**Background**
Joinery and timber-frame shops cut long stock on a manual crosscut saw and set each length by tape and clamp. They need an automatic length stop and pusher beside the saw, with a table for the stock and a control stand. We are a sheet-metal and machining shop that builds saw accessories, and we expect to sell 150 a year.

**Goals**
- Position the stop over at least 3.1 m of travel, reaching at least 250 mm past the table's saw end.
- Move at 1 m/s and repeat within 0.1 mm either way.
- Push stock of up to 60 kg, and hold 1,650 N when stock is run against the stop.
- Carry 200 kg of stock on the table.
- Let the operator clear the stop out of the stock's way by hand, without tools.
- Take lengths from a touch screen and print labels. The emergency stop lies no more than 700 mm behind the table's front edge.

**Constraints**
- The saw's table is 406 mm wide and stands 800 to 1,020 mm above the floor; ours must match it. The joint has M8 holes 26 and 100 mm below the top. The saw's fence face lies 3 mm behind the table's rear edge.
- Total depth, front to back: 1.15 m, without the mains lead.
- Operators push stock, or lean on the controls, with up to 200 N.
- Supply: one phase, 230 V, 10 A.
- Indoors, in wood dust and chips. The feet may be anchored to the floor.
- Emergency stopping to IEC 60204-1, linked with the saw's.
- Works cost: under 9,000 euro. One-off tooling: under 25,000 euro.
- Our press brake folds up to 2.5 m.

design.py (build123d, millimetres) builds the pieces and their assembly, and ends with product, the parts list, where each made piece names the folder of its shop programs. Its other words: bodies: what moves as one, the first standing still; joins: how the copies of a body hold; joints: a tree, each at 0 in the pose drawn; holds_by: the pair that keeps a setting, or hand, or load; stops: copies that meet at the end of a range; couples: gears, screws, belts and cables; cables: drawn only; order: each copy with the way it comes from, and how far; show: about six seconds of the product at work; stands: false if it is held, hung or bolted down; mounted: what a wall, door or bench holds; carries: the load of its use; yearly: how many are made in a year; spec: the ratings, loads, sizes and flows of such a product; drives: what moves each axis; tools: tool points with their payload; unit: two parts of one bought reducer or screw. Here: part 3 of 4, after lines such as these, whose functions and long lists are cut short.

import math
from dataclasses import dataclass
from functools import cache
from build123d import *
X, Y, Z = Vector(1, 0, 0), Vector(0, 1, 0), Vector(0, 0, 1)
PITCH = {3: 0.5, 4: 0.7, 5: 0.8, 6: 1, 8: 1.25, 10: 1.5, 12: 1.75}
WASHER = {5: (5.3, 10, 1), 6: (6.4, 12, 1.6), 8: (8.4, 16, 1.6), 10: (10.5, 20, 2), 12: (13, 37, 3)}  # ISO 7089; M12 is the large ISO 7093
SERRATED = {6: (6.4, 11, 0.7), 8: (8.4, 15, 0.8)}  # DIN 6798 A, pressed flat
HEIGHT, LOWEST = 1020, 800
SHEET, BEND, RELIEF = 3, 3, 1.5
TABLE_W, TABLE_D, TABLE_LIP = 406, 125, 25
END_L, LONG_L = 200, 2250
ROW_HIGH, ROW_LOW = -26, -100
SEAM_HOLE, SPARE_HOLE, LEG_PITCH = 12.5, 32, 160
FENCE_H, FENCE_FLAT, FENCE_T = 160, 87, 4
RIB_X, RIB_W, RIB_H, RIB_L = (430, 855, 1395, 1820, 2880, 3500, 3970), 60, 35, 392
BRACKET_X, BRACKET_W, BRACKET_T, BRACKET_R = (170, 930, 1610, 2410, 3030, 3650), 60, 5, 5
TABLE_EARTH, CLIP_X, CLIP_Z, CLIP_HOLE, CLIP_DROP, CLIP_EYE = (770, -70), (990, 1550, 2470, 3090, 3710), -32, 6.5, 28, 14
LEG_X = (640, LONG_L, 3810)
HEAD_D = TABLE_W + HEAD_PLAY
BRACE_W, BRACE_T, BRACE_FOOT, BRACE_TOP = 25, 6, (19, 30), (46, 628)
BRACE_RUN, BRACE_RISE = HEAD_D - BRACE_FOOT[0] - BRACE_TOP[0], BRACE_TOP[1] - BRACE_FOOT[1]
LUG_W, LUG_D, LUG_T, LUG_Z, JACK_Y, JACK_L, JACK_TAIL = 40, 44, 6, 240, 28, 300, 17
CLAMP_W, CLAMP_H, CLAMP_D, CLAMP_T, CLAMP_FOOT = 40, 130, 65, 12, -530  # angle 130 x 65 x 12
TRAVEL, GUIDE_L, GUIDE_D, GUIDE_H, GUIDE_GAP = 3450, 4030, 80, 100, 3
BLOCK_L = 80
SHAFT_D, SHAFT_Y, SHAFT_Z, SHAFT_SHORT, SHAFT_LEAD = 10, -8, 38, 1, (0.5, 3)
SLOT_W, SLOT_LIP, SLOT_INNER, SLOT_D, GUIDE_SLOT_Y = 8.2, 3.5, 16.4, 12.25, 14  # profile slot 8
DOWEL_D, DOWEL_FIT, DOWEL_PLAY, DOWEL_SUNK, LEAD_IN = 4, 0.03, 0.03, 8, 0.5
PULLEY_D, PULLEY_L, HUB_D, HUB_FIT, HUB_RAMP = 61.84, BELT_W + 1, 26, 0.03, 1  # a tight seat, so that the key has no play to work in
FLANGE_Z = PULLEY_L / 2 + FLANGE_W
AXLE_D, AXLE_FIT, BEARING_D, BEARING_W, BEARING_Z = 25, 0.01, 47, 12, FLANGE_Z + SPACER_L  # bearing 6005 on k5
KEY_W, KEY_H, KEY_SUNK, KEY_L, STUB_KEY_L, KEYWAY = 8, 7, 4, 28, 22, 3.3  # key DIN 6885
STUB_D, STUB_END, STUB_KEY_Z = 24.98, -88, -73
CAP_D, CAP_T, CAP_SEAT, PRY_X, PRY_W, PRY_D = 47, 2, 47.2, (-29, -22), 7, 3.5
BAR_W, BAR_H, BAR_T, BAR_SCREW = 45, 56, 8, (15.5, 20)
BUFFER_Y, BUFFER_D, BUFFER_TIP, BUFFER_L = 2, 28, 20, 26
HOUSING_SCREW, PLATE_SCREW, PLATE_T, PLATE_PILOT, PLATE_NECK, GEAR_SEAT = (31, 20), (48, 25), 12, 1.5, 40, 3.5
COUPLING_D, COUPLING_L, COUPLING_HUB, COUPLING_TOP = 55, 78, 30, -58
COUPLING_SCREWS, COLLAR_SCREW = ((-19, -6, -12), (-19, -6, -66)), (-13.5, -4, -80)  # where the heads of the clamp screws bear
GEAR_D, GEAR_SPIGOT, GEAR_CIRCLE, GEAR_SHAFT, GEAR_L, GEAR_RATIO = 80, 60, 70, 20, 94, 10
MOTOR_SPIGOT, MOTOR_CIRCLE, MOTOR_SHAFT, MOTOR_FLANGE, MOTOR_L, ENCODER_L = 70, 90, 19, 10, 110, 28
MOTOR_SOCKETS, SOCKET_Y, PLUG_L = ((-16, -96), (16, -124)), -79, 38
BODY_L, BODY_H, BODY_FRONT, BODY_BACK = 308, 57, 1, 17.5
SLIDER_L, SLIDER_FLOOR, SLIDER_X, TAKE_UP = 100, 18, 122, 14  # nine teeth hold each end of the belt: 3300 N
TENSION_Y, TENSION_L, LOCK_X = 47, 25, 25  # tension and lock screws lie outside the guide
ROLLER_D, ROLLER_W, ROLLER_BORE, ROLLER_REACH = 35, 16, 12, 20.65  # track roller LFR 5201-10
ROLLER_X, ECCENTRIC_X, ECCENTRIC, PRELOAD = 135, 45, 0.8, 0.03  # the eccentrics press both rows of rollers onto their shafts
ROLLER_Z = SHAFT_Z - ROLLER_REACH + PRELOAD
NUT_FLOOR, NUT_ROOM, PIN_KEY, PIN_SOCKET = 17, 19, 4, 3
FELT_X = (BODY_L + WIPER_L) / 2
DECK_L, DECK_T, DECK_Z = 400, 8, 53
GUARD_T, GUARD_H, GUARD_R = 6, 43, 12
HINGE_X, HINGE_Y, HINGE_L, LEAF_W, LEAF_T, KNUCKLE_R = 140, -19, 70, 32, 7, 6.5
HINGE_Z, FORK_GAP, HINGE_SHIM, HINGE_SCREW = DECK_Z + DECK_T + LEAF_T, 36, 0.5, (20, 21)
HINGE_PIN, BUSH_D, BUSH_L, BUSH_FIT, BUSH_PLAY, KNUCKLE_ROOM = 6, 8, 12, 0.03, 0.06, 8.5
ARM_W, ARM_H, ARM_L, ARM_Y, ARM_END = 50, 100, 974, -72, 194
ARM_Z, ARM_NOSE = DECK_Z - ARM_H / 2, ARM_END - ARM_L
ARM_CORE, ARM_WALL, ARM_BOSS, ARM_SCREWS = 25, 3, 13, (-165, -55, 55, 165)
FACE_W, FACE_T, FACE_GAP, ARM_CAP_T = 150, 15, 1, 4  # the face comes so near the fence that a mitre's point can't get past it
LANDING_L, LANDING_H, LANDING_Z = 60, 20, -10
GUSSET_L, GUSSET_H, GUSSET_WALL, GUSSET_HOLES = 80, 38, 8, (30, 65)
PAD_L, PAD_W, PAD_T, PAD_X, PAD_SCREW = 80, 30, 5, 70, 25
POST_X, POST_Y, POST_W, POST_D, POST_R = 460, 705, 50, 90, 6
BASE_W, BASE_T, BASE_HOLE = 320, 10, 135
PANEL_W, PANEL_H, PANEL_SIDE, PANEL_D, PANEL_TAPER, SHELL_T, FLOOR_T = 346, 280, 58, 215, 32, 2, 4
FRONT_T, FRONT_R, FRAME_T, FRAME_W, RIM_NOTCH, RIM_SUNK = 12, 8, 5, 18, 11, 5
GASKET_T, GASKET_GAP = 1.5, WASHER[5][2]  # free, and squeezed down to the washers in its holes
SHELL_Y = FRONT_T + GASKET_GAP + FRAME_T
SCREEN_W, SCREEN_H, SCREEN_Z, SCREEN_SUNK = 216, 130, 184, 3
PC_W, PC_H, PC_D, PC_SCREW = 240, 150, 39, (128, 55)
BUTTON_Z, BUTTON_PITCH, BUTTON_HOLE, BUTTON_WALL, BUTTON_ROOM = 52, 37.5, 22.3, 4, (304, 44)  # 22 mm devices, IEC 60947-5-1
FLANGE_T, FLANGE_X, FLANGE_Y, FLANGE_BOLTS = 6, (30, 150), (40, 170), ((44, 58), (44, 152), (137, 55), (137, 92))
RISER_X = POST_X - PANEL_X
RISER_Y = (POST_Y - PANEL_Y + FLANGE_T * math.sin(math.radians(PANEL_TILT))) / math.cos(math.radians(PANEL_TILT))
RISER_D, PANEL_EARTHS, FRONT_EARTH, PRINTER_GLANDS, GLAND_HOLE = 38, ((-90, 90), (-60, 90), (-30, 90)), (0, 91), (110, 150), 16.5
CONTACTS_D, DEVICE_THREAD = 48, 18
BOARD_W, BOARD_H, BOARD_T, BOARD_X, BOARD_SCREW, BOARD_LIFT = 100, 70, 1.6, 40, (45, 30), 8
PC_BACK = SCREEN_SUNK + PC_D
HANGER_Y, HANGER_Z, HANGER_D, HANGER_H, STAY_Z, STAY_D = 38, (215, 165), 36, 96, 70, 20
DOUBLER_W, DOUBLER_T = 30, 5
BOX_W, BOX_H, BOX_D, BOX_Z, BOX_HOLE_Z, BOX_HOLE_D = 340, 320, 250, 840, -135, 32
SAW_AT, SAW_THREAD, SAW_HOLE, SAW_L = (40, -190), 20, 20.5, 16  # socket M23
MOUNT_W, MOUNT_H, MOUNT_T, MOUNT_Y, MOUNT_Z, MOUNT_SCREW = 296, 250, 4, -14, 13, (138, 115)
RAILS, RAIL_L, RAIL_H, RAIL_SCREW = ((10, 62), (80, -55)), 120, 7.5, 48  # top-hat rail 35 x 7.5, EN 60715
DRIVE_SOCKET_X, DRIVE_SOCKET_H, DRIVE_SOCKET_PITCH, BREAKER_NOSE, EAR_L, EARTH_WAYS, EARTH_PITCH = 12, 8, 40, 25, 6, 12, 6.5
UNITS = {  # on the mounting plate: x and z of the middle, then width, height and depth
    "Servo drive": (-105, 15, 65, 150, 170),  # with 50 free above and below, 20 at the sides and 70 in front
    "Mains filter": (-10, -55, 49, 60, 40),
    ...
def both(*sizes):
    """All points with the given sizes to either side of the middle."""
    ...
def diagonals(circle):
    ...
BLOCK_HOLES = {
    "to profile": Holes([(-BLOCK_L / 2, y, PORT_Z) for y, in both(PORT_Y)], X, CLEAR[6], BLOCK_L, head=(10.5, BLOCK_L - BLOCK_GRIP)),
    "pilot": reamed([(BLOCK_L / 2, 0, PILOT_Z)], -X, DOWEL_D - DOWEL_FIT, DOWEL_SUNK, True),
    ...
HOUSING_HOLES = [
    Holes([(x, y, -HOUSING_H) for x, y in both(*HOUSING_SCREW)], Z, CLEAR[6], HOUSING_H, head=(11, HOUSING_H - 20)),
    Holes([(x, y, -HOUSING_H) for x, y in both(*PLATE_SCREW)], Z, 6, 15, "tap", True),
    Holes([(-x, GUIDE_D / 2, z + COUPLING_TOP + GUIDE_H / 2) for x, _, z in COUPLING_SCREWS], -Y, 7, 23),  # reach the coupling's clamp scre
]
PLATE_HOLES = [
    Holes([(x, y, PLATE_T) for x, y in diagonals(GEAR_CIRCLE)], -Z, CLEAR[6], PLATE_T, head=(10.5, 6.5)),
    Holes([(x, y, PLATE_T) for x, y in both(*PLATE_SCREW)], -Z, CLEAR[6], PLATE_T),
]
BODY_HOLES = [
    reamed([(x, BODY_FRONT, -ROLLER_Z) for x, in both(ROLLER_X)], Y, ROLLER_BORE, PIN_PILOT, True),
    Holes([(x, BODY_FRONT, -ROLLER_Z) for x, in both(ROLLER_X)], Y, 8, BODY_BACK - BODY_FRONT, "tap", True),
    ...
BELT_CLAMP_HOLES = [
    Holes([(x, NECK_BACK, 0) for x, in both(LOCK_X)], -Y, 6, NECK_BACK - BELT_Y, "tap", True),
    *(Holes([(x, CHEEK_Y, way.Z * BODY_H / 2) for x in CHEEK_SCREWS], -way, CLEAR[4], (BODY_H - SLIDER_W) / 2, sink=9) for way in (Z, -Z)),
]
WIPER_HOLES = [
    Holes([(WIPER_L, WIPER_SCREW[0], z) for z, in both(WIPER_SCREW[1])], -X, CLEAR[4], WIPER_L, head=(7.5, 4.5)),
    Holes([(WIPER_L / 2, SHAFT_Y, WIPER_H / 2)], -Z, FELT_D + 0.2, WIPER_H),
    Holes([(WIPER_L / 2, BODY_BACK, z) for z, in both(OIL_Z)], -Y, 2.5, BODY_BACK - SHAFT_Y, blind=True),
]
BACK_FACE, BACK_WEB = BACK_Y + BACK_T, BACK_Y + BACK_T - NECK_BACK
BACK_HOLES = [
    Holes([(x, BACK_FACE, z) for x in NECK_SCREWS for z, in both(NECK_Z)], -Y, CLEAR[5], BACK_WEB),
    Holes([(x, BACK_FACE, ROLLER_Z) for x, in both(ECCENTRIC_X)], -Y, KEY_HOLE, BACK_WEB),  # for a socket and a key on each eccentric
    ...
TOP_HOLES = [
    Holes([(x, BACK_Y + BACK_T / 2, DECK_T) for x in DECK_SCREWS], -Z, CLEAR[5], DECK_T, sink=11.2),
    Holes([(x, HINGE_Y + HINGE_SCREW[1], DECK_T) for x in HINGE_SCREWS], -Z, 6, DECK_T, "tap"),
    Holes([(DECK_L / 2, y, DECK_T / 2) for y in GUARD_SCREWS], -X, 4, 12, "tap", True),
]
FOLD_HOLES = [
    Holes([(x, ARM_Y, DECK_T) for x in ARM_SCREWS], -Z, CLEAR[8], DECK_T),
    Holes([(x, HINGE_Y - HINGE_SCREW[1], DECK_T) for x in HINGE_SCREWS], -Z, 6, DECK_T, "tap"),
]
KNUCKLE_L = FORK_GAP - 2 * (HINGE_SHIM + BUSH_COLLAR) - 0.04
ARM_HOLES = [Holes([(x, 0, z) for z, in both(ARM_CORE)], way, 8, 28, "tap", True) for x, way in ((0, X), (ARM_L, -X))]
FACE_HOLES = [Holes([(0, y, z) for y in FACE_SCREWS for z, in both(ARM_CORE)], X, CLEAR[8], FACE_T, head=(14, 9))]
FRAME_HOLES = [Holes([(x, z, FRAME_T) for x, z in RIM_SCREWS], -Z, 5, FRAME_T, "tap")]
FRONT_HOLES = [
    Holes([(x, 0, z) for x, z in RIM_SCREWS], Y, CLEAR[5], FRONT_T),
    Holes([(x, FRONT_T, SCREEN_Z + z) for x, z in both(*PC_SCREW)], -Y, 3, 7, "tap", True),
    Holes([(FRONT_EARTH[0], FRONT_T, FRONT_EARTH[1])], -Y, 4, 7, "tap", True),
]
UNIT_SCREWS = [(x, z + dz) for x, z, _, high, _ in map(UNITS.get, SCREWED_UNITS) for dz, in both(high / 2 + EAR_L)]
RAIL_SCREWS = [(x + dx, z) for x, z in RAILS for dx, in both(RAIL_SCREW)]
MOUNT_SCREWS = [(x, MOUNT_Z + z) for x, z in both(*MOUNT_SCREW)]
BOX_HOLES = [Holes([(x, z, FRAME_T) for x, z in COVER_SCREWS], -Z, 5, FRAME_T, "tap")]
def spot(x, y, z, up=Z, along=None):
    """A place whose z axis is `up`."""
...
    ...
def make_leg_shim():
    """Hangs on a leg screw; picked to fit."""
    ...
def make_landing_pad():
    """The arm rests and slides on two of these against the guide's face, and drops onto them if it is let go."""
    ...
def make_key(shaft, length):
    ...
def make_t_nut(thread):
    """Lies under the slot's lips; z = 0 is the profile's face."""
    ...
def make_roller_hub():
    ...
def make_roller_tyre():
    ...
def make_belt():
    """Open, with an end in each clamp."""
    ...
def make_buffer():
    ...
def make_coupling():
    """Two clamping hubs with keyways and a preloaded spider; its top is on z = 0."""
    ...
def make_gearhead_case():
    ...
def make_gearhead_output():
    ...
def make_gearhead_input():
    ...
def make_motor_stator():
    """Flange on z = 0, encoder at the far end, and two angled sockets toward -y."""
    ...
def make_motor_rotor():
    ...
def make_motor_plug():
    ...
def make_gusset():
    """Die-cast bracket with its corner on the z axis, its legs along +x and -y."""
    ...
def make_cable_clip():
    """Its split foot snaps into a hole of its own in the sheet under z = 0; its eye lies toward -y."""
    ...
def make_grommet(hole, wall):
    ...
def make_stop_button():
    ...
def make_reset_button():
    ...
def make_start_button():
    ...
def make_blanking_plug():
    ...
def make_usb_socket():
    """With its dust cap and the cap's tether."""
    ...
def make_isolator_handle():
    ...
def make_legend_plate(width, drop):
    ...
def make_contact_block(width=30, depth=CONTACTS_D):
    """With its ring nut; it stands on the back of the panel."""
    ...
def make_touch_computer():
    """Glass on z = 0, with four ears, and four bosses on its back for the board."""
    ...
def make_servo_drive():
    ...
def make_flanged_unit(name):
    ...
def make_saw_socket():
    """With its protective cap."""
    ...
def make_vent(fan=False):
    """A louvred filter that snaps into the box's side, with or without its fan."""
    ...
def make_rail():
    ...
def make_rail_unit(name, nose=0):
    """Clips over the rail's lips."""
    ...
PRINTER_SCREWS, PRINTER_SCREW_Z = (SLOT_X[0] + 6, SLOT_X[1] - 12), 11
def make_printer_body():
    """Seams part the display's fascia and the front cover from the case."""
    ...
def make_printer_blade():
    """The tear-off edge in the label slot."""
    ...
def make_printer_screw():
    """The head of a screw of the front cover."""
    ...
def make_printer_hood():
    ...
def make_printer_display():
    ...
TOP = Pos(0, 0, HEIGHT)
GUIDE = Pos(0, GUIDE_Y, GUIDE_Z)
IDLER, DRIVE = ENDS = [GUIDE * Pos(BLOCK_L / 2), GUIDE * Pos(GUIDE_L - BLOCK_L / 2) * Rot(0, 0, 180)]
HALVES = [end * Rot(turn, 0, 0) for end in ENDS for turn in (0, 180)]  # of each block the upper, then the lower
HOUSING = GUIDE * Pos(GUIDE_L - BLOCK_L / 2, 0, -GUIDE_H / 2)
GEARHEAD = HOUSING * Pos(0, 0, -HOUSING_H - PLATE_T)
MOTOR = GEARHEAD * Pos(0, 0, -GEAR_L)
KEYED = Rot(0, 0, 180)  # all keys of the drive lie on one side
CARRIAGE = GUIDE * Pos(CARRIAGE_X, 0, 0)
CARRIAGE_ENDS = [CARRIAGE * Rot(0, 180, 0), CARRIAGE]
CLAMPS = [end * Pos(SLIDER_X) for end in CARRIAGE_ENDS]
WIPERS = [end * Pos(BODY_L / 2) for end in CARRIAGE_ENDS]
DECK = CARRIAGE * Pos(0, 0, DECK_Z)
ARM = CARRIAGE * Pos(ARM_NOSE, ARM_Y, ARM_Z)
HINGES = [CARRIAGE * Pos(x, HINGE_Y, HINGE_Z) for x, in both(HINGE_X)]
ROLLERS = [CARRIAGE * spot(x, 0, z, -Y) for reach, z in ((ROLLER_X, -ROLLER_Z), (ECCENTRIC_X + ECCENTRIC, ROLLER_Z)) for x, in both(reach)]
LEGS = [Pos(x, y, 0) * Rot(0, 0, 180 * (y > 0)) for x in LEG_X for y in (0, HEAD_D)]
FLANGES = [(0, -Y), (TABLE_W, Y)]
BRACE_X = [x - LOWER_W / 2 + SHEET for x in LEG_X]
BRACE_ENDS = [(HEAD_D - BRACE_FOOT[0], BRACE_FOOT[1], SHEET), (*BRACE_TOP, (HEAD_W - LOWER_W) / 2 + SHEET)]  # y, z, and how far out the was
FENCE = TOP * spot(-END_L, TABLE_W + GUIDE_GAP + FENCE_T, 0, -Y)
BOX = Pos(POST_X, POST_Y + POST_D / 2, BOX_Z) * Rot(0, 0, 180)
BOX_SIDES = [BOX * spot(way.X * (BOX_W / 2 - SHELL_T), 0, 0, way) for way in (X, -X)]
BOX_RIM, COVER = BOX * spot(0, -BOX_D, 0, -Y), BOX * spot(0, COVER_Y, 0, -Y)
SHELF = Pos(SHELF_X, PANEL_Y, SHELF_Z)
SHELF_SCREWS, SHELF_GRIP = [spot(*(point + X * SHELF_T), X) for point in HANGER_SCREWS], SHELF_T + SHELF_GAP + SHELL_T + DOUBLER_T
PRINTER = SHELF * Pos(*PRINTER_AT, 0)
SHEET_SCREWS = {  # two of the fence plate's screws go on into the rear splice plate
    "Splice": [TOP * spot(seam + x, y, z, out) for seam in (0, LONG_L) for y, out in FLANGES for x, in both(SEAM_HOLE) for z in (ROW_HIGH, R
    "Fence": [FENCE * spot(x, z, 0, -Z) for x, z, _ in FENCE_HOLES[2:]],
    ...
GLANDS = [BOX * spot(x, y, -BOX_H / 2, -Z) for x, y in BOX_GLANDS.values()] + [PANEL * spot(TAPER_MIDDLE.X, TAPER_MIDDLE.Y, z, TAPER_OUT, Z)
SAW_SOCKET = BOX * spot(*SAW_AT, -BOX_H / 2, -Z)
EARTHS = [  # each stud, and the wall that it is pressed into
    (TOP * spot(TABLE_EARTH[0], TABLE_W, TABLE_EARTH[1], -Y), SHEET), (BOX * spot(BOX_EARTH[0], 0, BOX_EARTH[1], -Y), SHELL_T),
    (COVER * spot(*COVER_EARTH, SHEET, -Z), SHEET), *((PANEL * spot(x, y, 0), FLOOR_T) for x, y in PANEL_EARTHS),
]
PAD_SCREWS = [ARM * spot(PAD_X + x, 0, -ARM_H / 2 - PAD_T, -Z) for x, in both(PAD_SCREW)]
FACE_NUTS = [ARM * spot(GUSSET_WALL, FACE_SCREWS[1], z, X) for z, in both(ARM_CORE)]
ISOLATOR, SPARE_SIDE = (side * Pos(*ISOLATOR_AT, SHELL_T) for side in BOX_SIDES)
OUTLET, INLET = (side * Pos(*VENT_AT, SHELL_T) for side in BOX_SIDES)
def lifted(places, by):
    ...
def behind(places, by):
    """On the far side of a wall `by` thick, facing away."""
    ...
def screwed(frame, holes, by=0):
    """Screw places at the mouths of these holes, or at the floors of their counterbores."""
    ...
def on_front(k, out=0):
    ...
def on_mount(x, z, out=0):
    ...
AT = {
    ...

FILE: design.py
    "Table rib": [TOP * Pos(x, TABLE_W / 2, -SHEET) for x in RIB_X],
    "Splice plate": [TOP * spot(x, y - SHEET * out.Y, (ROW_HIGH + ROW_LOW) / 2, -out) for x in (0, LONG_L) for y, out in FLANGES],
    "Splice washer": SHEET_SCREWS["Splice"] + SHEET_SCREWS["Fence"],
    "Splice screw": lifted(SHEET_SCREWS["Splice"], SERRATED[8][2]),
    "Fence shim": [FENCE * Pos(0, 0, FENCE_T)],
    "Fence plate": [FENCE],
    "Fence screw": lifted(SHEET_SCREWS["Fence"], SERRATED[8][2]),
    "Fence nut": behind(SHEET_SCREWS["Fence"][:2], FENCE_T + GUIDE_GAP + SHEET),
    "Guide bracket": [TOP * Pos(x, TABLE_W, GUIDE_GAP) for x in BRACKET_X],
    "Bracket washer": SHEET_SCREWS["Bracket"] + SHEET_SCREWS["Guide"],
    "Bracket screw": lifted(SHEET_SCREWS["Bracket"], WASHER[8][2]),
    "Bracket nut": behind(SHEET_SCREWS["Bracket"], BRACKET_T + SHEET),
    "Cable clip": [TOP * spot(x, TABLE_W - SHEET, CLIP_Z, -Y) for x in CLIP_X],
    "Leg head": [TOP * Pos(x) for x in LEG_X],
    "Leg washer": SHEET_SCREWS["Leg"],
    "Leg screw": lifted(SHEET_SCREWS["Leg"], WASHER[10][2]),
    "Leg shim": [TOP * spot(leg + x, HEAD_D, ROW_LOW, -Y) for leg in LEG_X for x, in both(LEG_PITCH / 2)],
    "Leg nut": [TOP * spot(leg + x, y - SHEET * out.Y, ROW_LOW, -out) for leg in LEG_X for y, out in FLANGES for x, in both(LEG_PITCH / 2)],
    "Lower leg": LEGS,
    "Jack lug": lifted(LEGS, LUG_Z),
    "Leg clamp": [leg * Pos(0, SHEET, HEIGHT + CLAMP_FOOT) for leg in LEGS],
    "Clamp washer": SHEET_SCREWS["Clamp"],
    "Clamp bolt": lifted(SHEET_SCREWS["Clamp"], WASHER[12][2]),
    "Jack screw": [leg * Pos(0, JACK_Y, LUG_Z - JACK_TAIL + JACK_L) for leg in LEGS],
    "Jack nut": [leg * Pos(0, JACK_Y, LUG_Z + z) for leg in LEGS for z in (LUG_T, LUG_T + HEX[12][2])],  # jammed together
    "Jack lock nut": [leg * spot(0, JACK_Y, LUG_Z - 0.2, -Z) for leg in LEGS],
    "Brace": [spot(x, BRACE_TOP[0] + BRACE_RUN / 2, BRACE_FOOT[1] + BRACE_RISE / 2, X, Vector(0, -BRACE_RUN, BRACE_RISE)) for x in BRACE_X],
    "Brace bolt": [spot(x + BRACE_T, y, z, X) for x in BRACE_X for y, z, _ in BRACE_ENDS],
    "Brace washer": [spot(x - out, y, z, -X) for x in BRACE_X for y, z, out in BRACE_ENDS],
    "Brace shim": [spot(x - k * WASHER[10][2], *BRACE_TOP, -X) for x in BRACE_X for k in (0, 1)],
    "Brace nut": [spot(x - out - WASHER[10][2], y, z, -X) for x in BRACE_X for y, z, out in BRACE_ENDS],
    "Guide profile": [GUIDE * Pos(BLOCK_L)],
    "Guide shaft": [GUIDE * Pos(BLOCK_L, SHAFT_Y, z) for z, in both(SHAFT_Z)],
    "Guide nut": lifted(SHEET_SCREWS["Guide"], -BRACKET_T),
    "Guide screw": lifted(SHEET_SCREWS["Guide"], WASHER[8][2]),
    "End block": HALVES,
    "Block screw": [place for half in HALVES for place in screwed(half, BLOCK_HOLES["to profile"])],
    "Half screw": [place for half in HALVES for place in screwed(half, BLOCK_HOLES["to other half"])],
    "Block dowel": [place for half in HALVES for hole in ("own dowel", "pilot") for place in screwed(half, BLOCK_HOLES[hole], -DOWEL_SUNK)],
    "Pulley": ENDS,
    "Idler shaft": [IDLER],
    "Drive shaft": [DRIVE],
    "Pulley key": ENDS,
    "Pulley flange": lifted(HALVES, PULLEY_L / 2),
    "Pulley spacer": lifted(ENDS, FLANGE_Z),
    "Bearing inner ring": lifted(HALVES, BEARING_Z),
    "Bearing outer ring": lifted(HALVES, BEARING_Z),
    "Bearing cap": lifted(HALVES[:3], GUIDE_H / 2 - CAP_T),
    "Buffer bar": [GUIDE * spot(BLOCK_L, 0, 0, X), GUIDE * spot(GUIDE_L - BLOCK_L, 0, 0, -X)],
    "Buffer": [GUIDE * spot(BLOCK_L + BAR_T, BUFFER_Y, 0, X), GUIDE * spot(GUIDE_L - BLOCK_L - BAR_T, BUFFER_Y, 0, -X)],
    "Bar screw": [place for half in HALVES for place in screwed(half, BLOCK_HOLES["bar"], BAR_T)],
    "Belt": [GUIDE * Pos(GUIDE_L / 2)],
    "Coupling housing": [HOUSING],
    "Housing screw": screwed(HOUSING, HOUSING_HOLES[0]),
    "Coupling key": [DRIVE * Pos(0, 0, STUB_KEY_Z)],
    "Coupling": [DRIVE * Pos(0, 0, COUPLING_TOP)],
    "Coupling screw": [DRIVE * Pos(0, 0, COUPLING_TOP) * spot(*screw, -Y) for screw in COUPLING_SCREWS],
    "Gearhead plate": [GEARHEAD],
    "Plate screw": screwed(HOUSING, HOUSING_HOLES[1], PLATE_T),
    "Gearhead screw": screwed(GEARHEAD, PLATE_HOLES[0]),
    "Gearhead case": [GEARHEAD],
    "Gearhead output": [GEARHEAD * KEYED],
    "Gearhead input": [GEARHEAD * KEYED],
    "Collar screw": [GEARHEAD * KEYED * spot(*COLLAR_SCREW, -Y)],
    "Motor stator": [MOTOR],
    "Motor rotor": [MOTOR * KEYED],
    "Motor screw": [MOTOR * spot(x, y, -MOTOR_FLANGE, -Z) for x, y in diagonals(MOTOR_CIRCLE)],
    "Motor plug": [MOTOR * Pos(x, SOCKET_Y, z + 20) for x, z in MOTOR_SOCKETS],
    "Carriage body": [CARRIAGE],
    "Roller shim": lifted(ROLLERS, -BODY_FRONT),
    "Roller hub": ROLLERS,
    "Roller": ROLLERS,
    "Roller pin": lifted(ROLLERS[:2], ROLLER_W),
    "Eccentric pin": [ROLLERS[2] * Pos(0, 0, ROLLER_W) * Rot(0, 0, 180), ROLLERS[3] * Pos(0, 0, ROLLER_W)],
    "Eccentric washer": [CARRIAGE * spot(x, NUT_FLOOR, ROLLER_Z, Y) for x, in both(ECCENTRIC_X)],
    "Eccentric nut": [CARRIAGE * spot(x, NUT_FLOOR + WASHER[8][2], ROLLER_Z, Y) for x, in both(ECCENTRIC_X)],
    "Wiper": WIPERS,
    "Wiper screw": [place for wiper in WIPERS for place in screwed(wiper, WIPER_HOLES[0])],
    "Felt spring": [end * Pos(FELT_X, SHAFT_Y, -FELT_SPRING["fitted_length"] / 2) for end in CARRIAGE_ENDS],
    "Felt plug": [end * spot(FELT_X, SHAFT_Y, way.Z * FELT_SPRING["fitted_length"] / 2, way) for end in CARRIAGE_ENDS for way in (Z, -Z)],
    "Belt slider": [clamp * Pos(0, SLIDER_FLOOR, 0) for clamp in CLAMPS],
    "Belt clamp": CLAMPS,
    "Cheek screw": [place for clamp in CLAMPS for holes in BELT_CLAMP_HOLES[1:] for place in screwed(clamp, holes)],
    "Tension screw": [clamp * spot(SLIDER_L / 2 + TENSION_L, TENSION_Y, 0, X) for clamp in CLAMPS],
    "Lock washer": [place for clamp in CLAMPS for place in screwed(clamp, BELT_CLAMP_HOLES[0], BACK_WEB)],
    "Lock screw": [place for clamp in CLAMPS for place in screwed(clamp, BELT_CLAMP_HOLES[0], BACK_WEB + WASHER[6][2])],
    "Back plate": [CARRIAGE],
    "Back dowel": screwed(CARRIAGE, BODY_HOLES[4], -DOWEL_SUNK),
    "Back washer": screwed(CARRIAGE, BACK_HOLES[0]),
    "Back screw": screwed(CARRIAGE, BACK_HOLES[0], WASHER[5][2]),
    "Top plate": [DECK],
    "Top screw": screwed(DECK, TOP_HOLES[0]),
    "Carriage guard": [DECK * spot(DECK_L / 2, 0, -1, X)],

    "Guard screw": screwed(DECK, TOP_HOLES[2], GUARD_T),
    "Hinge fork": HINGES,
    "Hinge leaf": [hinge * Rot(0, 0, 180) for hinge in HINGES],
    "Hinge bush": [hinge * spot(way.X * KNUCKLE_L / 2, 0, 0, -way) for hinge in HINGES for way in (-X, X)],
    "Hinge shim": [HINGES[1] * spot(way.X * FORK_GAP / 2, 0, 0, -way) for way in (-X, X)],  # picked to fit; this hinge locates the arm, and the other floats
    "Hinge pin": [hinge * spot(-HINGE_L / 2, 0, 0, X) for hinge in HINGES],
    "Fork screw": screwed(DECK, TOP_HOLES[1], LEAF_T),
    "Leaf screw": screwed(DECK, FOLD_HOLES[1], LEAF_T),
    "Fold plate": [DECK],
    "Arm": [ARM],
    "Arm washer": SHEET_SCREWS["Arm"],
    "Arm screw": lifted(SHEET_SCREWS["Arm"], WASHER[8][2]),
    "Arm nut": lifted(SHEET_SCREWS["Arm"], -DECK_T) + lifted(SHEET_SCREWS["Gusset"], -GUSSET_WALL),
    "Gusset": [ARM * Pos(0, -ARM_W / 2, z) for z, in both(ARM_CORE)],
    "Gusset washer": SHEET_SCREWS["Gusset"] + FACE_NUTS,
    "Gusset screw": lifted(SHEET_SCREWS["Gusset"], WASHER[8][2]),
    "Stop face": [ARM * Pos(-FACE_T)],
    "Face screw": screwed(ARM * Pos(-FACE_T), FACE_HOLES[0]),
    "Face nut": lifted(FACE_NUTS, WASHER[8][2]),
    "Arm cap": [ARM * spot(ARM_L, 0, 0, X)],
    "Cap screw": screwed(ARM, ARM_HOLES[1], ARM_CAP_T),
    "Cover strip": [ARM * spot(0, -ARM_W / 2, 0, -Y)],
    "Glide pad": [ARM * spot(PAD_X, 0, -ARM_H / 2, -Z)],
    "Pad nut": lifted(PAD_SCREWS, -PAD_T),
    "Pad screw": PAD_SCREWS,
    "Landing pad": [ARM * spot(x - ARM_NOSE, ARM_W / 2, LANDING_Z, Y) for x, in both(HINGE_X)],
    "Floor plate": [Pos(POST_X, POST_Y, 0)],
    "Post": [Pos(POST_X, POST_Y, BASE_T)],
    "Head flange": [PANEL * Pos(0, 0, -FLANGE_T)],
    "Flange screw": [PANEL * spot(x, y, -FLANGE_T, -Z) for x, y in FLANGE_BOLTS],
    "Flange nut": [PANEL * spot(x, y, FLOOR_T) for x, y in FLANGE_BOLTS],
    "Riser grommet": [PANEL * spot(RISER_X, RISER_Y, FLOOR_T)],
    "Panel floor": [PANEL],
    "Panel shell": [PANEL],
    "Shelf doubler": [PANEL * spot(PANEL_W / 2 - SHELL_T - DOUBLER_T, HANGER_Y, 0, X)],
    "Panel roof": [PANEL * Pos(0, 0, PANEL_H - SHEET)],
    "Panel frame": [PANEL * spot(0, SHELL_Y, 0, -Y)],
    "Filter fan": [INLET],
    "Outlet filter": [OUTLET],
    "Panel gasket": [PANEL * spot(0, FRONT_T + GASKET_GAP, 0, -Y)],
    "Rim washer": screwed(PANEL * spot(0, SHELL_Y, 0, -Y), FRAME_HOLES[0]),
    "Front plate": [PANEL],
    "Rim screw": screwed(PANEL, FRONT_HOLES[0], -RIM_SUNK),
    "Touch computer": [PANEL * spot(0, SCREEN_SUNK, SCREEN_Z, -Y)],
    "Computer screw": screwed(PANEL, FRONT_HOLES[1], 2.5),
    "Earth screw": screwed(PANEL, FRONT_HOLES[2]),
    "Panel board": [PANEL * spot(BOARD_X, PC_BACK + BOARD_LIFT, SCREEN_Z, Y)],
    "Board screw": [PANEL * spot(BOARD_X + x, PC_BACK + BOARD_LIFT + BOARD_T, SCREEN_Z + z, Y) for x, z in both(*BOARD_SCREW)],
    "Stop legend": [on_front(0)],
    "Stop button": [on_front(0, 1)],
    "Blanking plug": [on_front(k) for k in (1, 2, 3, 6)] + [SPARE_SIDE],
    "Reset legend": [on_front(4)],
    "Reset button": [on_front(4, 1)],
    "USB socket": [on_front(5)],
    "Start button": [on_front(7)],
    "Stop contacts": behind([on_front(0)], BUTTON_WALL),
    "Reset contacts": behind([on_front(4)], BUTTON_WALL),
    "Start contacts": behind([on_front(7)], BUTTON_WALL),
    "Ring nut": behind([on_front(k) for k in (1, 2, 3, 5, 6)], BUTTON_WALL) + behind([SPARE_SIDE], SHELL_T),
    "Standoff": [BOX * spot(x, 0, z, -Y) for x, z in MOUNT_SCREWS],
    "Mounting plate": [on_mount(0, 0, -MOUNT_T)],
    "Mount screw": [on_mount(x, z) for x, z in MOUNT_SCREWS],
    **{name: [on_mount(x, z)] for name, (x, z, *_) in UNITS.items()},
    "Unit screw": [on_mount(x, z, 2) for x, z in UNIT_SCREWS] + [on_mount(x, z, 1) for x, z in RAIL_SCREWS],
    "Rail": [on_mount(x, z) for x, z in RAILS],
    "Shelf block": [PANEL * spot(PANEL_W / 2, HANGER_Y, sum(HANGER_Z) / 2, X)],
    "Shelf stay": [PANEL * spot(PANEL_W / 2, HANGER_Y, STAY_Z, X)],
    "Shelf": [SHELF],
    "Shelf washer": SHELF_SCREWS + behind(SHELF_SCREWS, SHELF_GRIP),
    "Shelf screw": lifted(SHELF_SCREWS, SERRATED[6][2]),
    "Shelf nut": behind(SHELF_SCREWS, SHELF_GRIP + SERRATED[6][2]),
    "Printer body": [PRINTER],
    "Printer hood": [PRINTER],
    "Printer display": [PRINTER],
    "Printer blade": [PRINTER],
    "Printer screw": [PRINTER * spot(x, 2, PRINTER_SCREW_Z, -Y) for x in PRINTER_SCREWS],
    "Connection box": [BOX],
    "Box side": BOX_SIDES,
    "Box frame": [BOX_RIM],
    "Box grommet": [BOX * spot(0, -SHELL_T, BOX_HOLE_Z, -Y)],
    "Saw socket": [SAW_SOCKET],
    "Socket nut": behind([SAW_SOCKET], SHELL_T),
    "Box gasket": lifted([BOX_RIM], FRAME_T),
    "Cover washer": screwed(BOX_RIM, BOX_HOLES[0]),
    "Box cover": [COVER],
    "Cover screw": screwed(BOX_RIM, BOX_HOLES[0], GASKET_GAP + SHEET),
    "Isolator handle": [ISOLATOR],
    "Isolator": behind([ISOLATOR], SHELL_T),
    "Gland": GLANDS,
    "Gland nut": behind(GLANDS, SHELL_T),
    "Earth stud": [place for place, _ in EARTHS],
    "Earth nut": [place * Pos(0, 0, wall) for place, wall in EARTHS],
}

FASTENERS = {
    "Splice screw": "ISO7380 M8x12",
    "Fence screw": "ISO7380 M8x20",
    "Fence nut": "ISO4032 M8",
    "Bracket washer": "ISO7089 M8",
    "Bracket screw": "ISO7380 M8x20",
    "Bracket nut": "ISO4032 M8",
    "Leg washer": "ISO7089 M10",
    "Leg screw": "ISO7380 M10x20",
    "Leg nut": "ISO4032 M10",
    "Clamp bolt": "ISO4017 M12x25",
    "Jack screw": "ROD M12x300",
    "Jack nut": "ISO4035 M12",
    "Jack lock nut": "ISO7040 M12",
    "Brace bolt": "ISO4017 M10x25",
    "Brace washer": "ISO7089 M10",
    "Brace shim": "ISO7089 M10",
    "Brace nut": "ISO4032 M10",
    "Guide screw": "ISO7380 M8x18",
    "Block screw": "ISO4762 M6x55",
    "Half screw": "ISO4762 M5x35",
    "Block dowel": "ISO2338 4x16",
    "Bar screw": "ISO10642 M5x16",
    "Housing screw": "ISO4762 M6x30",
    "Plate screw": "ISO4762 M6x25",
    "Gearhead screw": "ISO4762 M6x16",
    "Motor screw": "ISO4762 M5x20",
    "Eccentric washer": "ISO7089 M8",
    "Eccentric nut": "ISO7040 M8",
    "Wiper screw": "ISO4762 M4x16",
    "Cheek screw": "ISO10642 M4x12",
    "Tension screw": "ISO4026 M5x25",
    "Lock washer": "ISO7089 M6",
    "Lock screw": "ISO4762 M6x20",
    "Coupling screw": "ISO4762 M6x20",
    "Collar screw": "ISO4762 M4x12",
    "Back dowel": "ISO2338 4x14",
    "Back washer": "ISO7089 M5",
    "Back screw": "ISO4762 M5x16",
    "Top screw": "ISO10642 M5x16",
    "Guard screw": "ISO7380 M4x16",
    "Hinge pin": "ISO2338 6x70",
    "Fork screw": "ISO10642 M6x16",
    "Leaf screw": "ISO10642 M6x16",
    "Arm washer": "ISO7089 M8",
    "Arm screw": "ISO7380 M8x20",
    "Gusset washer": "ISO7089 M8",
    "Gusset screw": "ISO7380 M8x20",
    "Face screw": "ISO4762 M8x25",
    "Face nut": "ISO4032 M8",
    "Cap screw": "ISO7380 M8x20",
    "Pad screw": "ISO10642 M5x16",
    "Flange screw": "ISO7380 M6x16",
    "Flange nut": "ISO4032 M6",
    "Rim washer": "ISO7089 M5",
    "Rim screw": "ISO4762 M5x16",
    "Earth screw": "ISO7380 M4x6",
    "Computer screw": "ISO7380 M3x8",
    "Board screw": "ISO7380 M3x8",
    "Standoff": "STANDOFF M4x10",
    "Mount screw": "ISO7380 M4x10",
    "Unit screw": "ISO7380 M4x8",
    "Shelf screw": "ISO4762 M6x60",
    "Shelf nut": "ISO4032 M6",
    "Socket nut": "ISO4035 M20x1.5",
    "Cover washer": "ISO7089 M5",
    "Cover screw": "ISO7380 M5x10",
    "Gland": "GLAND M16",
    "Gland nut": "ISO4035 M16x1.5",
    "Earth stud": "STUD M5x16",
    "Earth nut": "ISO4032 M5",
}


def placed(name, shape=None):
    shape = shape or standard(FASTENERS[name])
    return [place * shape for place in AT[name]]


if __name__ == "__main__":
    assembly = Compound(children=[
        *placed("Long table", make_long_table()),  # Long table
        *placed("Short table", make_short_table()),  # Short table
        *placed("End table", make_end_table()),  # End table
        *placed("Table rib", make_table_rib()),  # Table rib
        *placed("Splice plate", make_splice_plate()),  # Splice plate
        *placed("Splice washer", ring(*SERRATED[8])),  # Splice washer
        *placed("Splice screw"),  # Splice screw
        *placed("Fence shim", make_fence_shim()),  # Fence shim
        *placed("Fence plate", make_fence_plate()),  # Fence plate
        *placed("Fence screw"),  # Fence screw
        *placed("Fence nut"),  # Fence nut
        *placed("Guide bracket", make_guide_bracket()),  # Guide bracket
        *placed("Bracket washer"),  # Bracket washer
        *placed("Bracket screw"),  # Bracket screw
        *placed("Bracket nut"),  # Bracket nut
        *placed("Cable clip", make_cable_clip()),  # Cable clip
        *placed("Leg head", make_leg_head()),  # Leg head
        *placed("Leg washer"),  # Leg washer
        *placed("Leg screw"),  # Leg screw
        *placed("Leg shim", make_leg_shim()),  # Leg shim
        *placed("Leg nut"),  # Leg nut
        *placed("Lower leg", make_lower_leg()),  # Lower leg
        *placed("Jack lug", make_jack_lug()),  # Jack lug
        *placed("Leg clamp", make_leg_clamp()),  # Leg clamp
        *placed("Clamp washer", standard("ISO7093 M12")),  # Clamp washer
        *placed("Clamp bolt"),  # Clamp bolt
        *placed("Jack screw"),  # Jack screw
        *placed("Jack nut"),  # Jack nut
        *placed("Jack lock nut"),  # Jack lock nut
        *placed("Brace", make_brace()),  # Brace
        *placed("Brace bolt"),  # Brace bolt
        *placed("Brace washer"),  # Brace washer
        *placed("Brace shim"),  # Brace shim
        *placed("Brace nut"),  # Brace nut
        *placed("Guide profile", make_guide_profile()),  # Guide profile
        *placed("Guide shaft", make_guide_shaft()),  # Guide shaft
        *placed("Guide nut", make_t_nut(8)),  # Guide nut
        *placed("Guide screw"),  # Guide screw
        *placed("End block", make_end_block()),  # End block
        *placed("Block screw"),  # Block screw
        *placed("Half screw"),  # Half screw
        *placed("Block dowel"),  # Block dowel
        *placed("Pulley", make_pulley()),  # Pulley
        *placed("Idler shaft", make_idler_shaft()),  # Idler shaft
        *placed("Drive shaft", make_drive_shaft()),  # Drive shaft
        *placed("Pulley key", make_key(HUB_D, KEY_L)),  # Pulley key
        *placed("Pulley flange", make_pulley_flange()),  # Pulley flange
        *placed("Pulley spacer", make_pulley_spacer()),  # Pulley spacer
        *placed("Bearing inner ring", make_inner_ring()),  # Bearing inner ring
        *placed("Bearing outer ring", make_outer_ring()),  # Bearing outer ring
        *placed("Bearing cap", make_bearing_cap()),  # Bearing cap
        *placed("Buffer bar", make_buffer_bar()),  # Buffer bar
        *placed("Buffer", make_buffer()),  # Buffer
        *placed("Bar screw"),  # Bar screw
        *placed("Belt", make_belt()),  # Belt
        *placed("Coupling housing", make_coupling_housing()),  # Coupling housing
        *placed("Housing screw"),  # Housing screw
        *placed("Coupling key", make_key(AXLE_D, STUB_KEY_L)),  # Coupling key
        *placed("Coupling", make_coupling()),  # Coupling
        *placed("Coupling screw"),  # Coupling screw
        *placed("Gearhead plate", make_gearhead_plate()),  # Gearhead plate
        *placed("Plate screw"),  # Plate screw
        *placed("Gearhead screw"),  # Gearhead screw
        *placed("Gearhead case", make_gearhead_case()),  # Gearhead case
        *placed("Gearhead output", make_gearhead_output()),  # Gearhead output
        *placed("Gearhead input", make_gearhead_input()),  # Gearhead input
        *placed("Collar screw"),  # Collar screw
        *placed("Motor stator", make_motor_stator()),  # Motor stator
        *placed("Motor rotor", make_motor_rotor()),  # Motor rotor
        *placed("Motor screw"),  # Motor screw
        *placed("Motor plug", make_motor_plug()),  # Motor plug
        *placed("Carriage body", make_carriage_body()),  # Carriage body
        *placed("Roller shim", ring(ROLLER_BORE + 0.1, 18, BODY_FRONT)),  # Roller shim
        *placed("Roller hub", make_roller_hub()),  # Roller hub
        *placed("Roller", make_roller_tyre()),  # Roller
        *placed("Roller pin", make_roller_pin()),  # Roller pin
        *placed("Eccentric pin", make_eccentric_pin()),  # Eccentric pin
        *placed("Eccentric washer"),  # Eccentric washer
        *placed("Eccentric nut"),  # Eccentric nut
        *placed("Wiper", make_wiper()),  # Wiper
        *placed("Wiper screw"),  # Wiper screw
        *placed("Felt spring", make_felt_spring()),  # Felt spring
        *placed("Felt plug", make_felt_plug()),  # Felt plug
        *placed("Belt slider", make_belt_slider()),  # Belt slider
        *placed("Belt clamp", make_belt_clamp()),  # Belt clamp
        *placed("Cheek screw"),  # Cheek screw
        *placed("Tension screw"),  # Tension screw
        *placed("Lock washer"),  # Lock washer
        *placed("Lock screw"),  # Lock screw
        *placed("Back plate", make_back_plate()),  # Back plate
        *placed("Back dowel"),  # Back dowel
        *placed("Back washer"),  # Back washer
        *placed("Back screw"),  # Back screw
        *placed("Top plate", make_top_plate()),  # Top plate
        *placed("Top screw"),  # Top screw
        *placed("Carriage guard", make_carriage_guard()),  # Carriage guard
        *placed("Guard screw"),  # Guard screw
        *placed("Hinge fork", make_hinge_fork()),  # Hinge fork
        *placed("Hinge leaf", make_hinge_leaf()),  # Hinge leaf
        *placed("Hinge bush", make_hinge_bush()),  # Hinge bush
        *placed("Hinge shim", ring(HINGE_PIN + 0.1, 12, HINGE_SHIM)),  # Hinge shim
        *placed("Hinge pin"),  # Hinge pin
        *placed("Fork screw"),  # Fork screw
        *placed("Leaf screw"),  # Leaf screw
        *placed("Fold plate", make_fold_plate()),  # Fold plate
        *placed("Arm", make_arm()),  # Arm
        *placed("Arm washer"),  # Arm washer
        *placed("Arm screw"),  # Arm screw
        *placed("Arm nut", make_t_nut(8)),  # Arm nut
        *placed("Gusset", make_gusset()),  # Gusset
        *placed("Gusset washer"),  # Gusset washer
        *placed("Gusset screw"),  # Gusset screw
        *placed("Stop face", make_stop_face()),  # Stop face
        *placed("Face screw"),  # Face screw
        *placed("Face nut"),  # Face nut
        *placed("Arm cap", make_arm_cap()),  # Arm cap
        *placed("Cap screw"),  # Cap screw
        *placed("Cover strip", make_cover_strip()),  # Cover strip
        *placed("Glide pad", make_glide_pad()),  # Glide pad
        *placed("Pad nut", make_t_nut(5)),  # Pad nut
        *placed("Pad screw"),  # Pad screw
        *placed("Landing pad", make_landing_pad()),  # Landing pad
        *placed("Floor plate", make_floor_plate()),  # Floor plate
        *placed("Post", make_post()),  # Post
        *placed("Head flange", make_head_flange()),  # Head flange
        *placed("Flange screw"),  # Flange screw
        *placed("Flange nut"),  # Flange nut
        *placed("Riser grommet", make_grommet(RISER_D, FLOOR_T + FLANGE_T)),  # Riser grommet
        *placed("Panel floor", make_panel_floor()),  # Panel floor
        *placed("Panel shell", make_panel_shell()),  # Panel shell
        *placed("Shelf doubler", make_shelf_doubler()),  # Shelf doubler
        *placed("Panel roof", make_panel_roof()),  # Panel roof
        *placed("Panel frame", make_panel_frame()),  # Panel frame
        *placed("Filter fan", make_vent(fan=True)),  # Filter fan
        *placed("Outlet filter", make_vent()),  # Outlet filter
        *placed("Panel gasket", make_panel_gasket()),  # Panel gasket
        *placed("Rim washer"),  # Rim washer
        *placed("Front plate", make_front_plate()),  # Front plate
        *placed("Rim screw"),  # Rim screw
        *placed("Touch computer", make_touch_computer()),  # Touch computer
        *placed("Computer screw"),  # Computer screw
        *placed("Earth screw"),  # Earth screw
        *placed("Panel board", make_panel_board()),  # Panel board
        *placed("Board screw"),  # Board screw
        *placed("Stop legend", make_legend_plate(36, 40)),  # Stop legend
        *placed("Stop button", make_stop_button()),  # Stop button
        *placed("Blanking plug", make_blanking_plug()),  # Blanking plug
        *placed("Reset legend", make_legend_plate(31, 36)),  # Reset legend
        *placed("Reset button", make_reset_button()),  # Reset button
        *placed("USB socket", make_usb_socket()),  # USB socket
        *placed("Start button", make_start_button()),  # Start button
        *placed("Stop contacts", make_contact_block()),  # Stop contacts
        *placed("Reset contacts", make_contact_block()),  # Reset contacts
        *placed("Start contacts", make_contact_block()),  # Start contacts
        *placed("Ring nut", ring(22, 29, 7)),  # Ring nut
        *placed("Standoff"),  # Standoff
        *placed("Mounting plate", make_mounting_plate()),  # Mounting plate
        *placed("Mount screw"),  # Mount screw
        *placed("Servo drive", make_servo_drive()),  # Servo drive
        *placed("Mains filter", make_flanged_unit("Mains filter")),  # Mains filter
        *placed("Braking resistor", make_flanged_unit("Braking resistor")),  # Braking resistor
        *placed("Earth bar", make_flanged_unit("Earth bar")),  # Earth bar
        *placed("Unit screw"),  # Unit screw
        *placed("Rail", make_rail()),  # Rail
        *placed("Breaker", make_rail_unit("Breaker", BREAKER_NOSE)),  # Breaker
        *placed("Terminal block", make_rail_unit("Terminal block")),  # Terminal block
        *placed("Power supply", make_rail_unit("Power supply")),  # Power supply
        *placed("Safety relay", make_rail_unit("Safety relay")),  # Safety relay
        *placed("Release relay", make_rail_unit("Release relay")),  # Release relay
        *placed("Shelf block", make_shelf_block()),  # Shelf block
        *placed("Shelf stay", make_shelf_stay()),  # Shelf stay
        *placed("Shelf", make_shelf()),  # Shelf
        *placed("Shelf washer", ring(*SERRATED[6])),  # Shelf washer
        *placed("Shelf screw"),  # Shelf screw
        *placed("Shelf nut"),  # Shelf nut
        *placed("Printer body", make_printer_body()),  # Printer body
        *placed("Printer hood", make_printer_hood()),  # Printer hood
        *placed("Printer display", make_printer_display()),  # Printer display
        *placed("Printer blade", make_printer_blade()),  # Printer blade
        *placed("Printer screw", make_printer_screw()),  # Printer screw
        *placed("Connection box", make_connection_box()),  # Connection box
        *placed("Box side", make_box_side()),  # Box side
        *placed("Box frame", make_box_frame()),  # Box frame
        *placed("Box grommet", make_grommet(BOX_HOLE_D, SHELL_T + SHEET)),  # Box grommet
        *placed("Saw socket", make_saw_socket()),  # Saw socket
        *placed("Socket nut"),  # Socket nut
        *placed("Box gasket", make_box_gasket()),  # Box gasket
        *placed("Cover washer"),  # Cover washer
        *placed("Box cover", make_box_cover()),  # Box cover
        *placed("Cover screw"),  # Cover screw
        *placed("Isolator handle", make_isolator_handle()),  # Isolator handle
        *placed("Isolator", make_contact_block(44, 46)),  # Isolator
        *placed("Gland"),  # Gland
        *placed("Gland nut"),  # Gland nut
        *placed("Earth stud"),  # Earth stud
        *placed("Earth nut"),  # Earth nut
    ])


# ---------------------------------------------------------------- the product

STEEL, ALU, HARD_ALU, EXTRUDED = "mild steel S235", "aluminium 6061-T6", "aluminium 7075-T6", "aluminium 6063-T6"
PALE, DARK, BLACK, SILVER, ZINC = "#d6d6db paint", "#2e3234 paint", "black anodised", "aluminium", "zinc steel"


def thread(male, d, pitch, start, length):
    """A thread along z."""
    return {"male": male, "d": d, "pitch": pitch, "from": start, "to": tuple(Vector(start) + Z * length)}


def clamp_thread(screw, d, end):
    """The thread beyond a hub's slit."""
    return {"male": False, "d": d, "pitch": PITCH[d], "from": (screw[0], 0.75, screw[2]), "to": (screw[0], end, screw[2])}


def unit(name, material, finish, grams, **more):
    return {"bought": name, "material": material, "finish": finish, "grams": grams, **more}


MADE = {
    "Long table": (STEEL, PALE),
    "Short table": (STEEL, PALE),
    "End table": (STEEL, PALE),
    "Table rib": (STEEL, PALE),
    "Splice plate": (STEEL, ZINC),
    "Fence plate": (STEEL, PALE),
    "Fence shim": (STEEL, PALE),
    "Guide bracket": (STEEL, PALE),
    "Leg head": (STEEL, PALE),
    "Lower leg": (STEEL, PALE),
    "Jack lug": (STEEL, PALE),
    "Leg clamp": (STEEL, ZINC),
    "Brace": (STEEL, PALE),
    "Guide profile": (EXTRUDED, SILVER),
    "Guide shaft": ("hardened shaft steel", "steel"),
    "End block": (ALU, SILVER),
    "Pulley": (HARD_ALU, SILVER),
    "Pulley flange": (ALU, SILVER),
    "Idler shaft": ("steel C45", "steel"),
    "Drive shaft": ("steel C45", "steel"),
    "Pulley spacer": ("free-cutting steel 11SMnPb30", "steel"),
    "Bearing cap": ("acetal (POM)", "#3a3fb0 plastic"),
    "Buffer bar": (STEEL, ZINC),
    "Coupling housing": (ALU, SILVER),
    "Gearhead plate": (ALU, SILVER),
    "Carriage body": (ALU, BLACK),
    "Roller pin": ("alloy steel 42CrMo4", "blackened steel"),
    "Eccentric pin": ("alloy steel 42CrMo4", "blackened steel"),
    "Wiper": ("acetal (POM)", "black plastic"),
    "Felt plug": ("felt", "felt"),
    "Felt spring": ("stainless steel 304", "stainless steel"),
    "Belt slider": (HARD_ALU, SILVER),
    "Belt clamp": (HARD_ALU, SILVER),
    "Back plate": (ALU, BLACK),
    "Top plate": (ALU, BLACK),
    "Fold plate": (ALU, BLACK),
    "Carriage guard": (ALU, BLACK),
    "Hinge fork": (EXTRUDED, SILVER),
    "Hinge leaf": (EXTRUDED, SILVER),
    "Hinge bush": ("phosphor bronze", "bronze"),
    "Arm": (EXTRUDED, SILVER),
    "Stop face": (ALU, BLACK),
    "Arm cap": ("aluminium 5052-H32", BLACK),
    "Cover strip": ("PET", "#f0f0f4 plastic"),
    "Glide pad": ("acetal (POM)", "black plastic"),
    "Floor plate": (STEEL, DARK),
    "Post": (STEEL, DARK),
    "Head flange": (STEEL, DARK),
    "Panel floor": (STEEL, DARK),
    "Panel shell": (STEEL, DARK),
    "Panel roof": (STEEL, DARK),
    "Panel frame": (STEEL, DARK),
    "Shelf doubler": (STEEL, DARK),
    "Panel gasket": ("foam", "black rubber"),
    "Front plate": (ALU, "#c4c3c9 paint"),
    "Panel board": ("FR4", "green"),
    "Mounting plate": (STEEL, ZINC),
    "Shelf block": (ALU, BLACK),
    "Shelf stay": (ALU, BLACK),
    "Shelf": (STEEL, DARK),
    "Connection box": (STEEL, DARK),
    "Box side": (STEEL, DARK),
    "Box frame": (STEEL, DARK),
    "Box gasket": ("foam", "black rubber"),
    "Box cover": (STEEL, DARK),
}
GEARHEAD_UNIT = "planetary gearhead 80, 10:1, under 5 arcmin, 55 N m rated, 88 N m peak"
MOTOR_UNIT = "servo motor 230 V 750 W, 2.4 N m, 3000 rpm, multi-turn absolute encoder"
ROLLER_UNIT = "track roller LFR 5201-10-2RS"
PRINTER_UNIT = "label printer 230 V 100 W with USB"
STOP_UNIT = "emergency stop button 22 mm, twist to release, two break contacts 24 V 4 A"
RESET_UNIT = "illuminated push button 22 mm, 24 V 4 A"
START_UNIT = "illuminated mushroom button 22 mm, 24 V 4 A"
ISOLATOR_UNIT = "isolator switch 230 V 20 A, two poles, with lockable handle and earth terminal"
HEAD_THREAD = [thread(True, 22, 1.5, (0, 0, 0), -DEVICE_THREAD)]
BLOCK_THREAD = [thread(False, 22, 1.5, (0, 0, 0), DEVICE_THREAD)]
GEARHEAD_THREADS = [thread(False, 6, 1, (x, y, 0), -14) for x, y in diagonals(GEAR_CIRCLE)] + [thread(False, 5, 0.8, (x, y, -GEAR_L), 14) for x, y in diagonals(MOTOR_CIRCLE)]
BOUGHT = {
    "Cable clip": unit("push-in cable clip 22 for a hole of 6.5", "PA6", "black plastic", 4),
    "Leg shim": unit("slotted shim 30 x 32 x 1.5 for M10", "steel", ZINC, 9),
    "Clamp washer": unit("large washer ISO 7093 M12", "steel", ZINC, 22),
    "Guide nut": unit("T-slot nut 8, M8", "steel", ZINC, 15, threads=[thread(False, 8, PITCH[8], (0, 0, -SLOT_LIP), -7)]),
    "Arm nut": unit("T-slot nut 8, M8", "steel", ZINC, 15, threads=[thread(False, 8, PITCH[8], (0, 0, -SLOT_LIP), -7)]),
    "Pad nut": unit("T-slot nut 8, M5", "steel", ZINC, 17, threads=[thread(False, 5, PITCH[5], (0, 0, -SLOT_LIP), -7)]),
    "Pulley key": unit("parallel key DIN 6885 A 8x7x28", "steel", "steel", 12),
    "Coupling key": unit("parallel key DIN 6885 A 8x7x22", "steel", "steel", 9),
    "Bearing inner ring": {"bought": "BEARING 6005"},
    "Bearing outer ring": {"bought": "BEARING 6005"},
    "Buffer": unit("elastomer profile damper 28 x 26, 30 J in a stroke of 12, with M6 stud", "TPU", "black rubber", 16, threads=[thread(True, 6, 1, (0, 0, 0), -BAR_T)]),
    "Belt": unit("timing belt 50 AT10, polyurethane with steel cords, 8 m", "TPU", "#e8e6dc plastic", 2300),
    "Coupling": unit("backlash-free jaw coupling size 24, 60 N m, keyed clamping hubs 25 and 20", "aluminium", SILVER, 320, threads=[clamp_thread(screw, 6, 19) for screw in COUPLING_SCREWS]),
    "Gearhead case": unit(GEARHEAD_UNIT, "steel", "black paint", 1400, threads=GEARHEAD_THREADS),
    "Gearhead output": unit(GEARHEAD_UNIT, "steel", "steel", 550),
    "Gearhead input": unit(GEARHEAD_UNIT, "steel", "steel", 150, threads=[clamp_thread(COLLAR_SCREW, 4, 14)]),
    "Motor stator": unit(MOTOR_UNIT, "aluminium", "black paint", 2000, threads=[thread(True, 17, 1, (x, SOCKET_Y, z + 20), -9) for x, z in MOTOR_SOCKETS]),
    "Motor rotor": unit(MOTOR_UNIT, "steel", "steel", 700),
    "Motor plug": unit("keyed circular plug M17, 630 V 14 A", "zinc", "nickel", 45, threads=[thread(False, 17, 1, (0, 0, 0), -8)]),
    "Roller shim": unit("shim ring DIN 988 12x18x1", "steel", "steel", 1),
    "Roller hub": unit(ROLLER_UNIT, "bearing steel", "steel", 18),
    "Roller": unit(ROLLER_UNIT, "bearing steel", "steel", 55),
    "Hinge shim": unit("shim ring DIN 988 6x12x0.5", "steel", "steel", 0.3),
    "Landing pad": unit("self-adhesive glide pad 60 x 20 x 7, rubber cushion faced with PTFE", "rubber", "black rubber", 11),
    "Gusset": unit("angle bracket 80 x 80 for profile slot 8", "aluminium", SILVER, 175),
    "Splice washer": unit("serrated lock washer DIN 6798 A 8, for the earth bond", "spring steel", ZINC, 0.8),
    "Filter fan": unit("snap-in filter fan 24 V 2 W, 20 m3/h, for a cut-out 68 x 68", "ABS", "black plastic", 110),
    "Outlet filter": unit("snap-in outlet filter for a cut-out 68 x 68", "ABS", "black plastic", 45),
    "Shelf washer": unit("serrated lock washer DIN 6798 A 6, for the earth bond", "spring steel", ZINC, 0.4),
    "Riser grommet": unit("grommet 38", "rubber", "black rubber", 5),
    "Box grommet": unit("grommet 32", "rubber", "black rubber", 3),
    "Touch computer": unit("10 inch touch panel computer 24 V 15 W with Ethernet, USB and RS-485", "aluminium", "#f4f6f6 plastic", 1300, threads=[thread(False, 3, 0.5, (BOARD_X + x, y, -PC_D - BOARD_LIFT), BOARD_LIFT) for x, y in both(*BOARD_SCREW)]),
    "Stop legend": unit("emergency stop legend plate", "PC", "#e0a11c plastic", 2),
    "Reset legend": unit("legend plate holder", "PC", "black plastic", 2),
    "Stop button": unit(STOP_UNIT, "PA6", "#d92417 plastic", 40, threads=HEAD_THREAD),
    "Reset button": unit(RESET_UNIT, "PA6", "#1d9a4e plastic", 15, threads=HEAD_THREAD),
    "Start button": unit(START_UNIT, "PA6", "#1d9a4e plastic", 20, threads=HEAD_THREAD),
    "Blanking plug": unit("blanking plug 22 mm", "PA6", "black plastic", 6, threads=HEAD_THREAD),
    "USB socket": unit("USB panel socket 22 mm with dust cap", "PA6", "black plastic", 25, threads=HEAD_THREAD),
    "Stop contacts": unit(STOP_UNIT, "PA6", "dark grey plastic", 30, threads=BLOCK_THREAD),
    "Reset contacts": unit(RESET_UNIT, "PA6", "dark grey plastic", 30, threads=BLOCK_THREAD),
    "Start contacts": unit(START_UNIT, "PA6", "dark grey plastic", 30, threads=BLOCK_THREAD),
    "Ring nut": unit("ring nut M22x1.5", "PA6", "black plastic", 2, threads=[thread(False, 22, 1.5, (0, 0, 0), 7)]),
    "Servo drive": unit("servo drive 230 V 750 W, 4.2 A rated, 13 A peak, with safe torque off, safe operating stop and dynamic brake", "aluminium", "dark grey plastic", 1500),
    "Mains filter": unit("mains filter 250 V 10 A", "steel", ZINC, 220),
    "Braking resistor": unit("braking resistor 50 ohm 60 W with thermal cut-out", "aluminium", SILVER, 130),
    "Earth bar": unit("earth bar, 12 ways of 6 mm2", "brass", "brass", 70),
    "Rail": unit("top-hat rail 35 x 7.5, 120 long", "steel", ZINC, 42),
    "Breaker": unit("circuit breaker 230 V C10 A, two poles", "PA6", "light grey plastic", 220),
    "Terminal block": unit("six rail terminals 2.5 mm2, 500 V 24 A, bridged in threes", "PA6", "grey plastic", 50),
    "Power supply": unit("rail power supply 230 V to 24 V 2.5 A 60 W", "PC", "#30507a plastic", 330),
    "Safety relay": unit("two-channel safety relay 24 V 4 W, three contacts at once and two after 0.3 s", "PC", "#e8c51c plastic", 350),
    "Release relay": unit("rail relay 24 V 1 W, force-guided contacts 6 A", "PC", "grey plastic", 70),
    "Saw socket": unit("keyed panel socket M23, 16 poles, 160 V 8 A, with cap", "zinc", "nickel", 70, threads=[thread(True, SAW_THREAD, 1.5, (0, 0, 0), -SAW_L)]),

    "Printer body": unit(PRINTER_UNIT, "ABS", "#3c4042 plastic", 3500),
    "Printer hood": unit(PRINTER_UNIT, "PC", "#56676a plastic", 400),
    "Printer display": unit(PRINTER_UNIT, "glass", "#a2ada2 plastic", 60),
    "Printer blade": unit(PRINTER_UNIT, "steel", "stainless steel", 35),
    "Printer screw": unit(PRINTER_UNIT, "steel", ZINC, 1),
    "Isolator handle": unit(ISOLATOR_UNIT, "PA6", "#d92417 plastic", 30, threads=HEAD_THREAD),
    "Isolator": unit(ISOLATOR_UNIT, "PA6", "grey plastic", 90, threads=BLOCK_THREAD),
}
BLACK_SCREWS = ("Arm screw", "Arm washer", "Cap screw", "Guard screw", "Rim screw", "Top screw", "Block screw")
NOT_PLATED = {**dict.fromkeys(BLACK_SCREWS, "blackened steel"), "Back dowel": "steel", "Block dowel": "steel", "Hinge pin": "steel", "Gland": "black plastic"}


def copies(*names):
    """All copies of these pieces; (name, 1, 2) gives only those numbers."""
    picks = [(n, *range(1, len(AT[n]) + 1)) if isinstance(n, str) else n for n in names]
    return [f"{name}-{k}" for name, *numbers in picks for k in numbers]


def place_of(copy):
    name, _, number = copy.rpartition("-")
    return AT[name][int(number) - 1]


def pairs(first, second, how):
    """Joins each copy of `first` to its share of the copies of `second`."""
    a, b = copies(first), copies(second)
    return [[copy, b[k * len(b) // len(a)], how] for k, copy in enumerate(a)]


def put(name, way=None, travel=60):
    """Steps for these copies: they come from `way`, or each along its own z axis."""
    steps = {}
    for copy in [name] if name[0] == "@" else copies(name):
        toward = way or Plane(place_of(copy)).z_dir
        steps.setdefault(tuple(round(v, 5) for v in toward), []).append(copy)
    return [{"put": some, "from": toward, "travel": travel} for toward, some in steps.items()]


def each(name, way=None, travel=60):
    """As put, one copy a step."""
    return [step for copy in copies(name) for step in put((copy.rpartition("-")[0], int(copy.rpartition("-")[2])), way, travel)]


def into_box(*names):
    """Through the middle of the connection box's opening, across, and then along their own z axes."""
    ways = {copy: Plane(place_of(copy)) for copy in copies(*names)}
    return [{"put": [copy], "path": [move for move in (way.z_dir * 30, X * (POST_X - way.origin.X), Y * (BOX_D + 30)) if move.length > 1]} for copy, way in ways.items()]


def first(*names):
    return [{"put": copies(*names)}]


def together(names, way, travel=60):
    return [{"put": copies(*names), "from": way, "travel": travel}]


def group(name, *steps):
    return [{"group": name, "steps": [step for some in steps for step in some]}]


def share(name, k, count):
    """The k-th of `count` equal shares of a piece's copies."""
    n = len(AT[name]) // count
    return (name, *range(k * n + 1, k * n + n + 1))


PANEL_OUT, PANEL_UP = -Plane(PANEL).y_dir, Plane(PANEL).z_dir


def leg_steps(k):
    mine, inward = lambda name: share(name, k, len(LEGS)), Plane(LEGS[k]).y_dir
    return group(
        f"leg {k + 1}", first(mine("Lower leg")), put(mine("Jack lug"), inward), put(mine("Jack screw"), Z, 120),
        put(mine("Jack lock nut"), -Z, 25), each(mine("Jack nut"), Z, JACK_L),
    )


def frame_steps(k):
    mine = lambda name: share(name, k, len(LEG_X))
    legs = [step for n in (2 * k, 2 * k + 1) for step in leg_steps(n) + put(f"@leg {n + 1}", -Z, 250)]
    return group(
        f"frame {k + 1}", first(mine("Leg head")), legs, put(mine("Leg clamp"), Z, 200), put(mine("Clamp washer")), put(mine("Clamp bolt")),
        each((mine("Brace shim")[0], *mine("Brace shim")[:0:-1]), X, 20), put(mine("Brace"), X, 15), put(mine("Brace bolt"), X, 30), put(mine("Brace washer")), put(mine("Brace nut")),
    ) + put(f"@frame {k + 1}", -Z, 80)


def block_steps(k, shaft):
    """The shaft is fitted out in the open, and the two halves are closed over its bearings."""
    mine, inward = lambda name: share(name, k, 2), Plane(ENDS[k]).x_dir
    upper, lower = 2 * k + 1, 2 * k + 2
    bearing = lambda n, way: together([("Bearing inner ring", n), ("Bearing outer ring", n)], way, 80)
    fitted = group(
        f"shaft {k + 1}", first(shaft), put(("Pulley flange", lower), Z, 90), put(mine("Pulley key"), inward, 20), put(mine("Pulley"), Z, 90), put(("Pulley flange", upper), Z),
        put(mine("Pulley spacer")), bearing(upper, Z), bearing(lower, -Z),
    )
    half = lambda n: first(("End block", n)) + put(("Block dowel", 2 * n - 1, 2 * n), None, 20)
    return group(
        f"block {k + 1}", half(lower), fitted, put(f"@shaft {k + 1}", Z, 110), group(f"half {k + 1}", half(upper)), put(f"@half {k + 1}", Z), put(mine("Half screw"), None, 70),
        put(("Bearing cap", *(1, 2, 3)[2 * k:2 * k + 2])), put(mine("Buffer bar")), put(mine("Bar screw")), put(mine("Buffer")),
    ) + put(f"@block {k + 1}", -inward, 60)


def clamp_steps(k):
    mine = lambda name: share(name, k, 2)
    return group(f"clamp {k + 1}", first(mine("Belt slider")), put(mine("Belt clamp"), Y), put(mine("Cheek screw"))) + put(f"@clamp {k + 1}", Y)


def wiper_steps(k):
    mine = lambda name: share(name, k, 2)
    return group(f"wiper {k + 1}", first(mine("Wiper")), put(mine("Felt spring"), Z, 70), put(mine("Felt plug"), None, 20)) + put(f"@wiper {k + 1}", Plane(WIPERS[k]).x_dir)
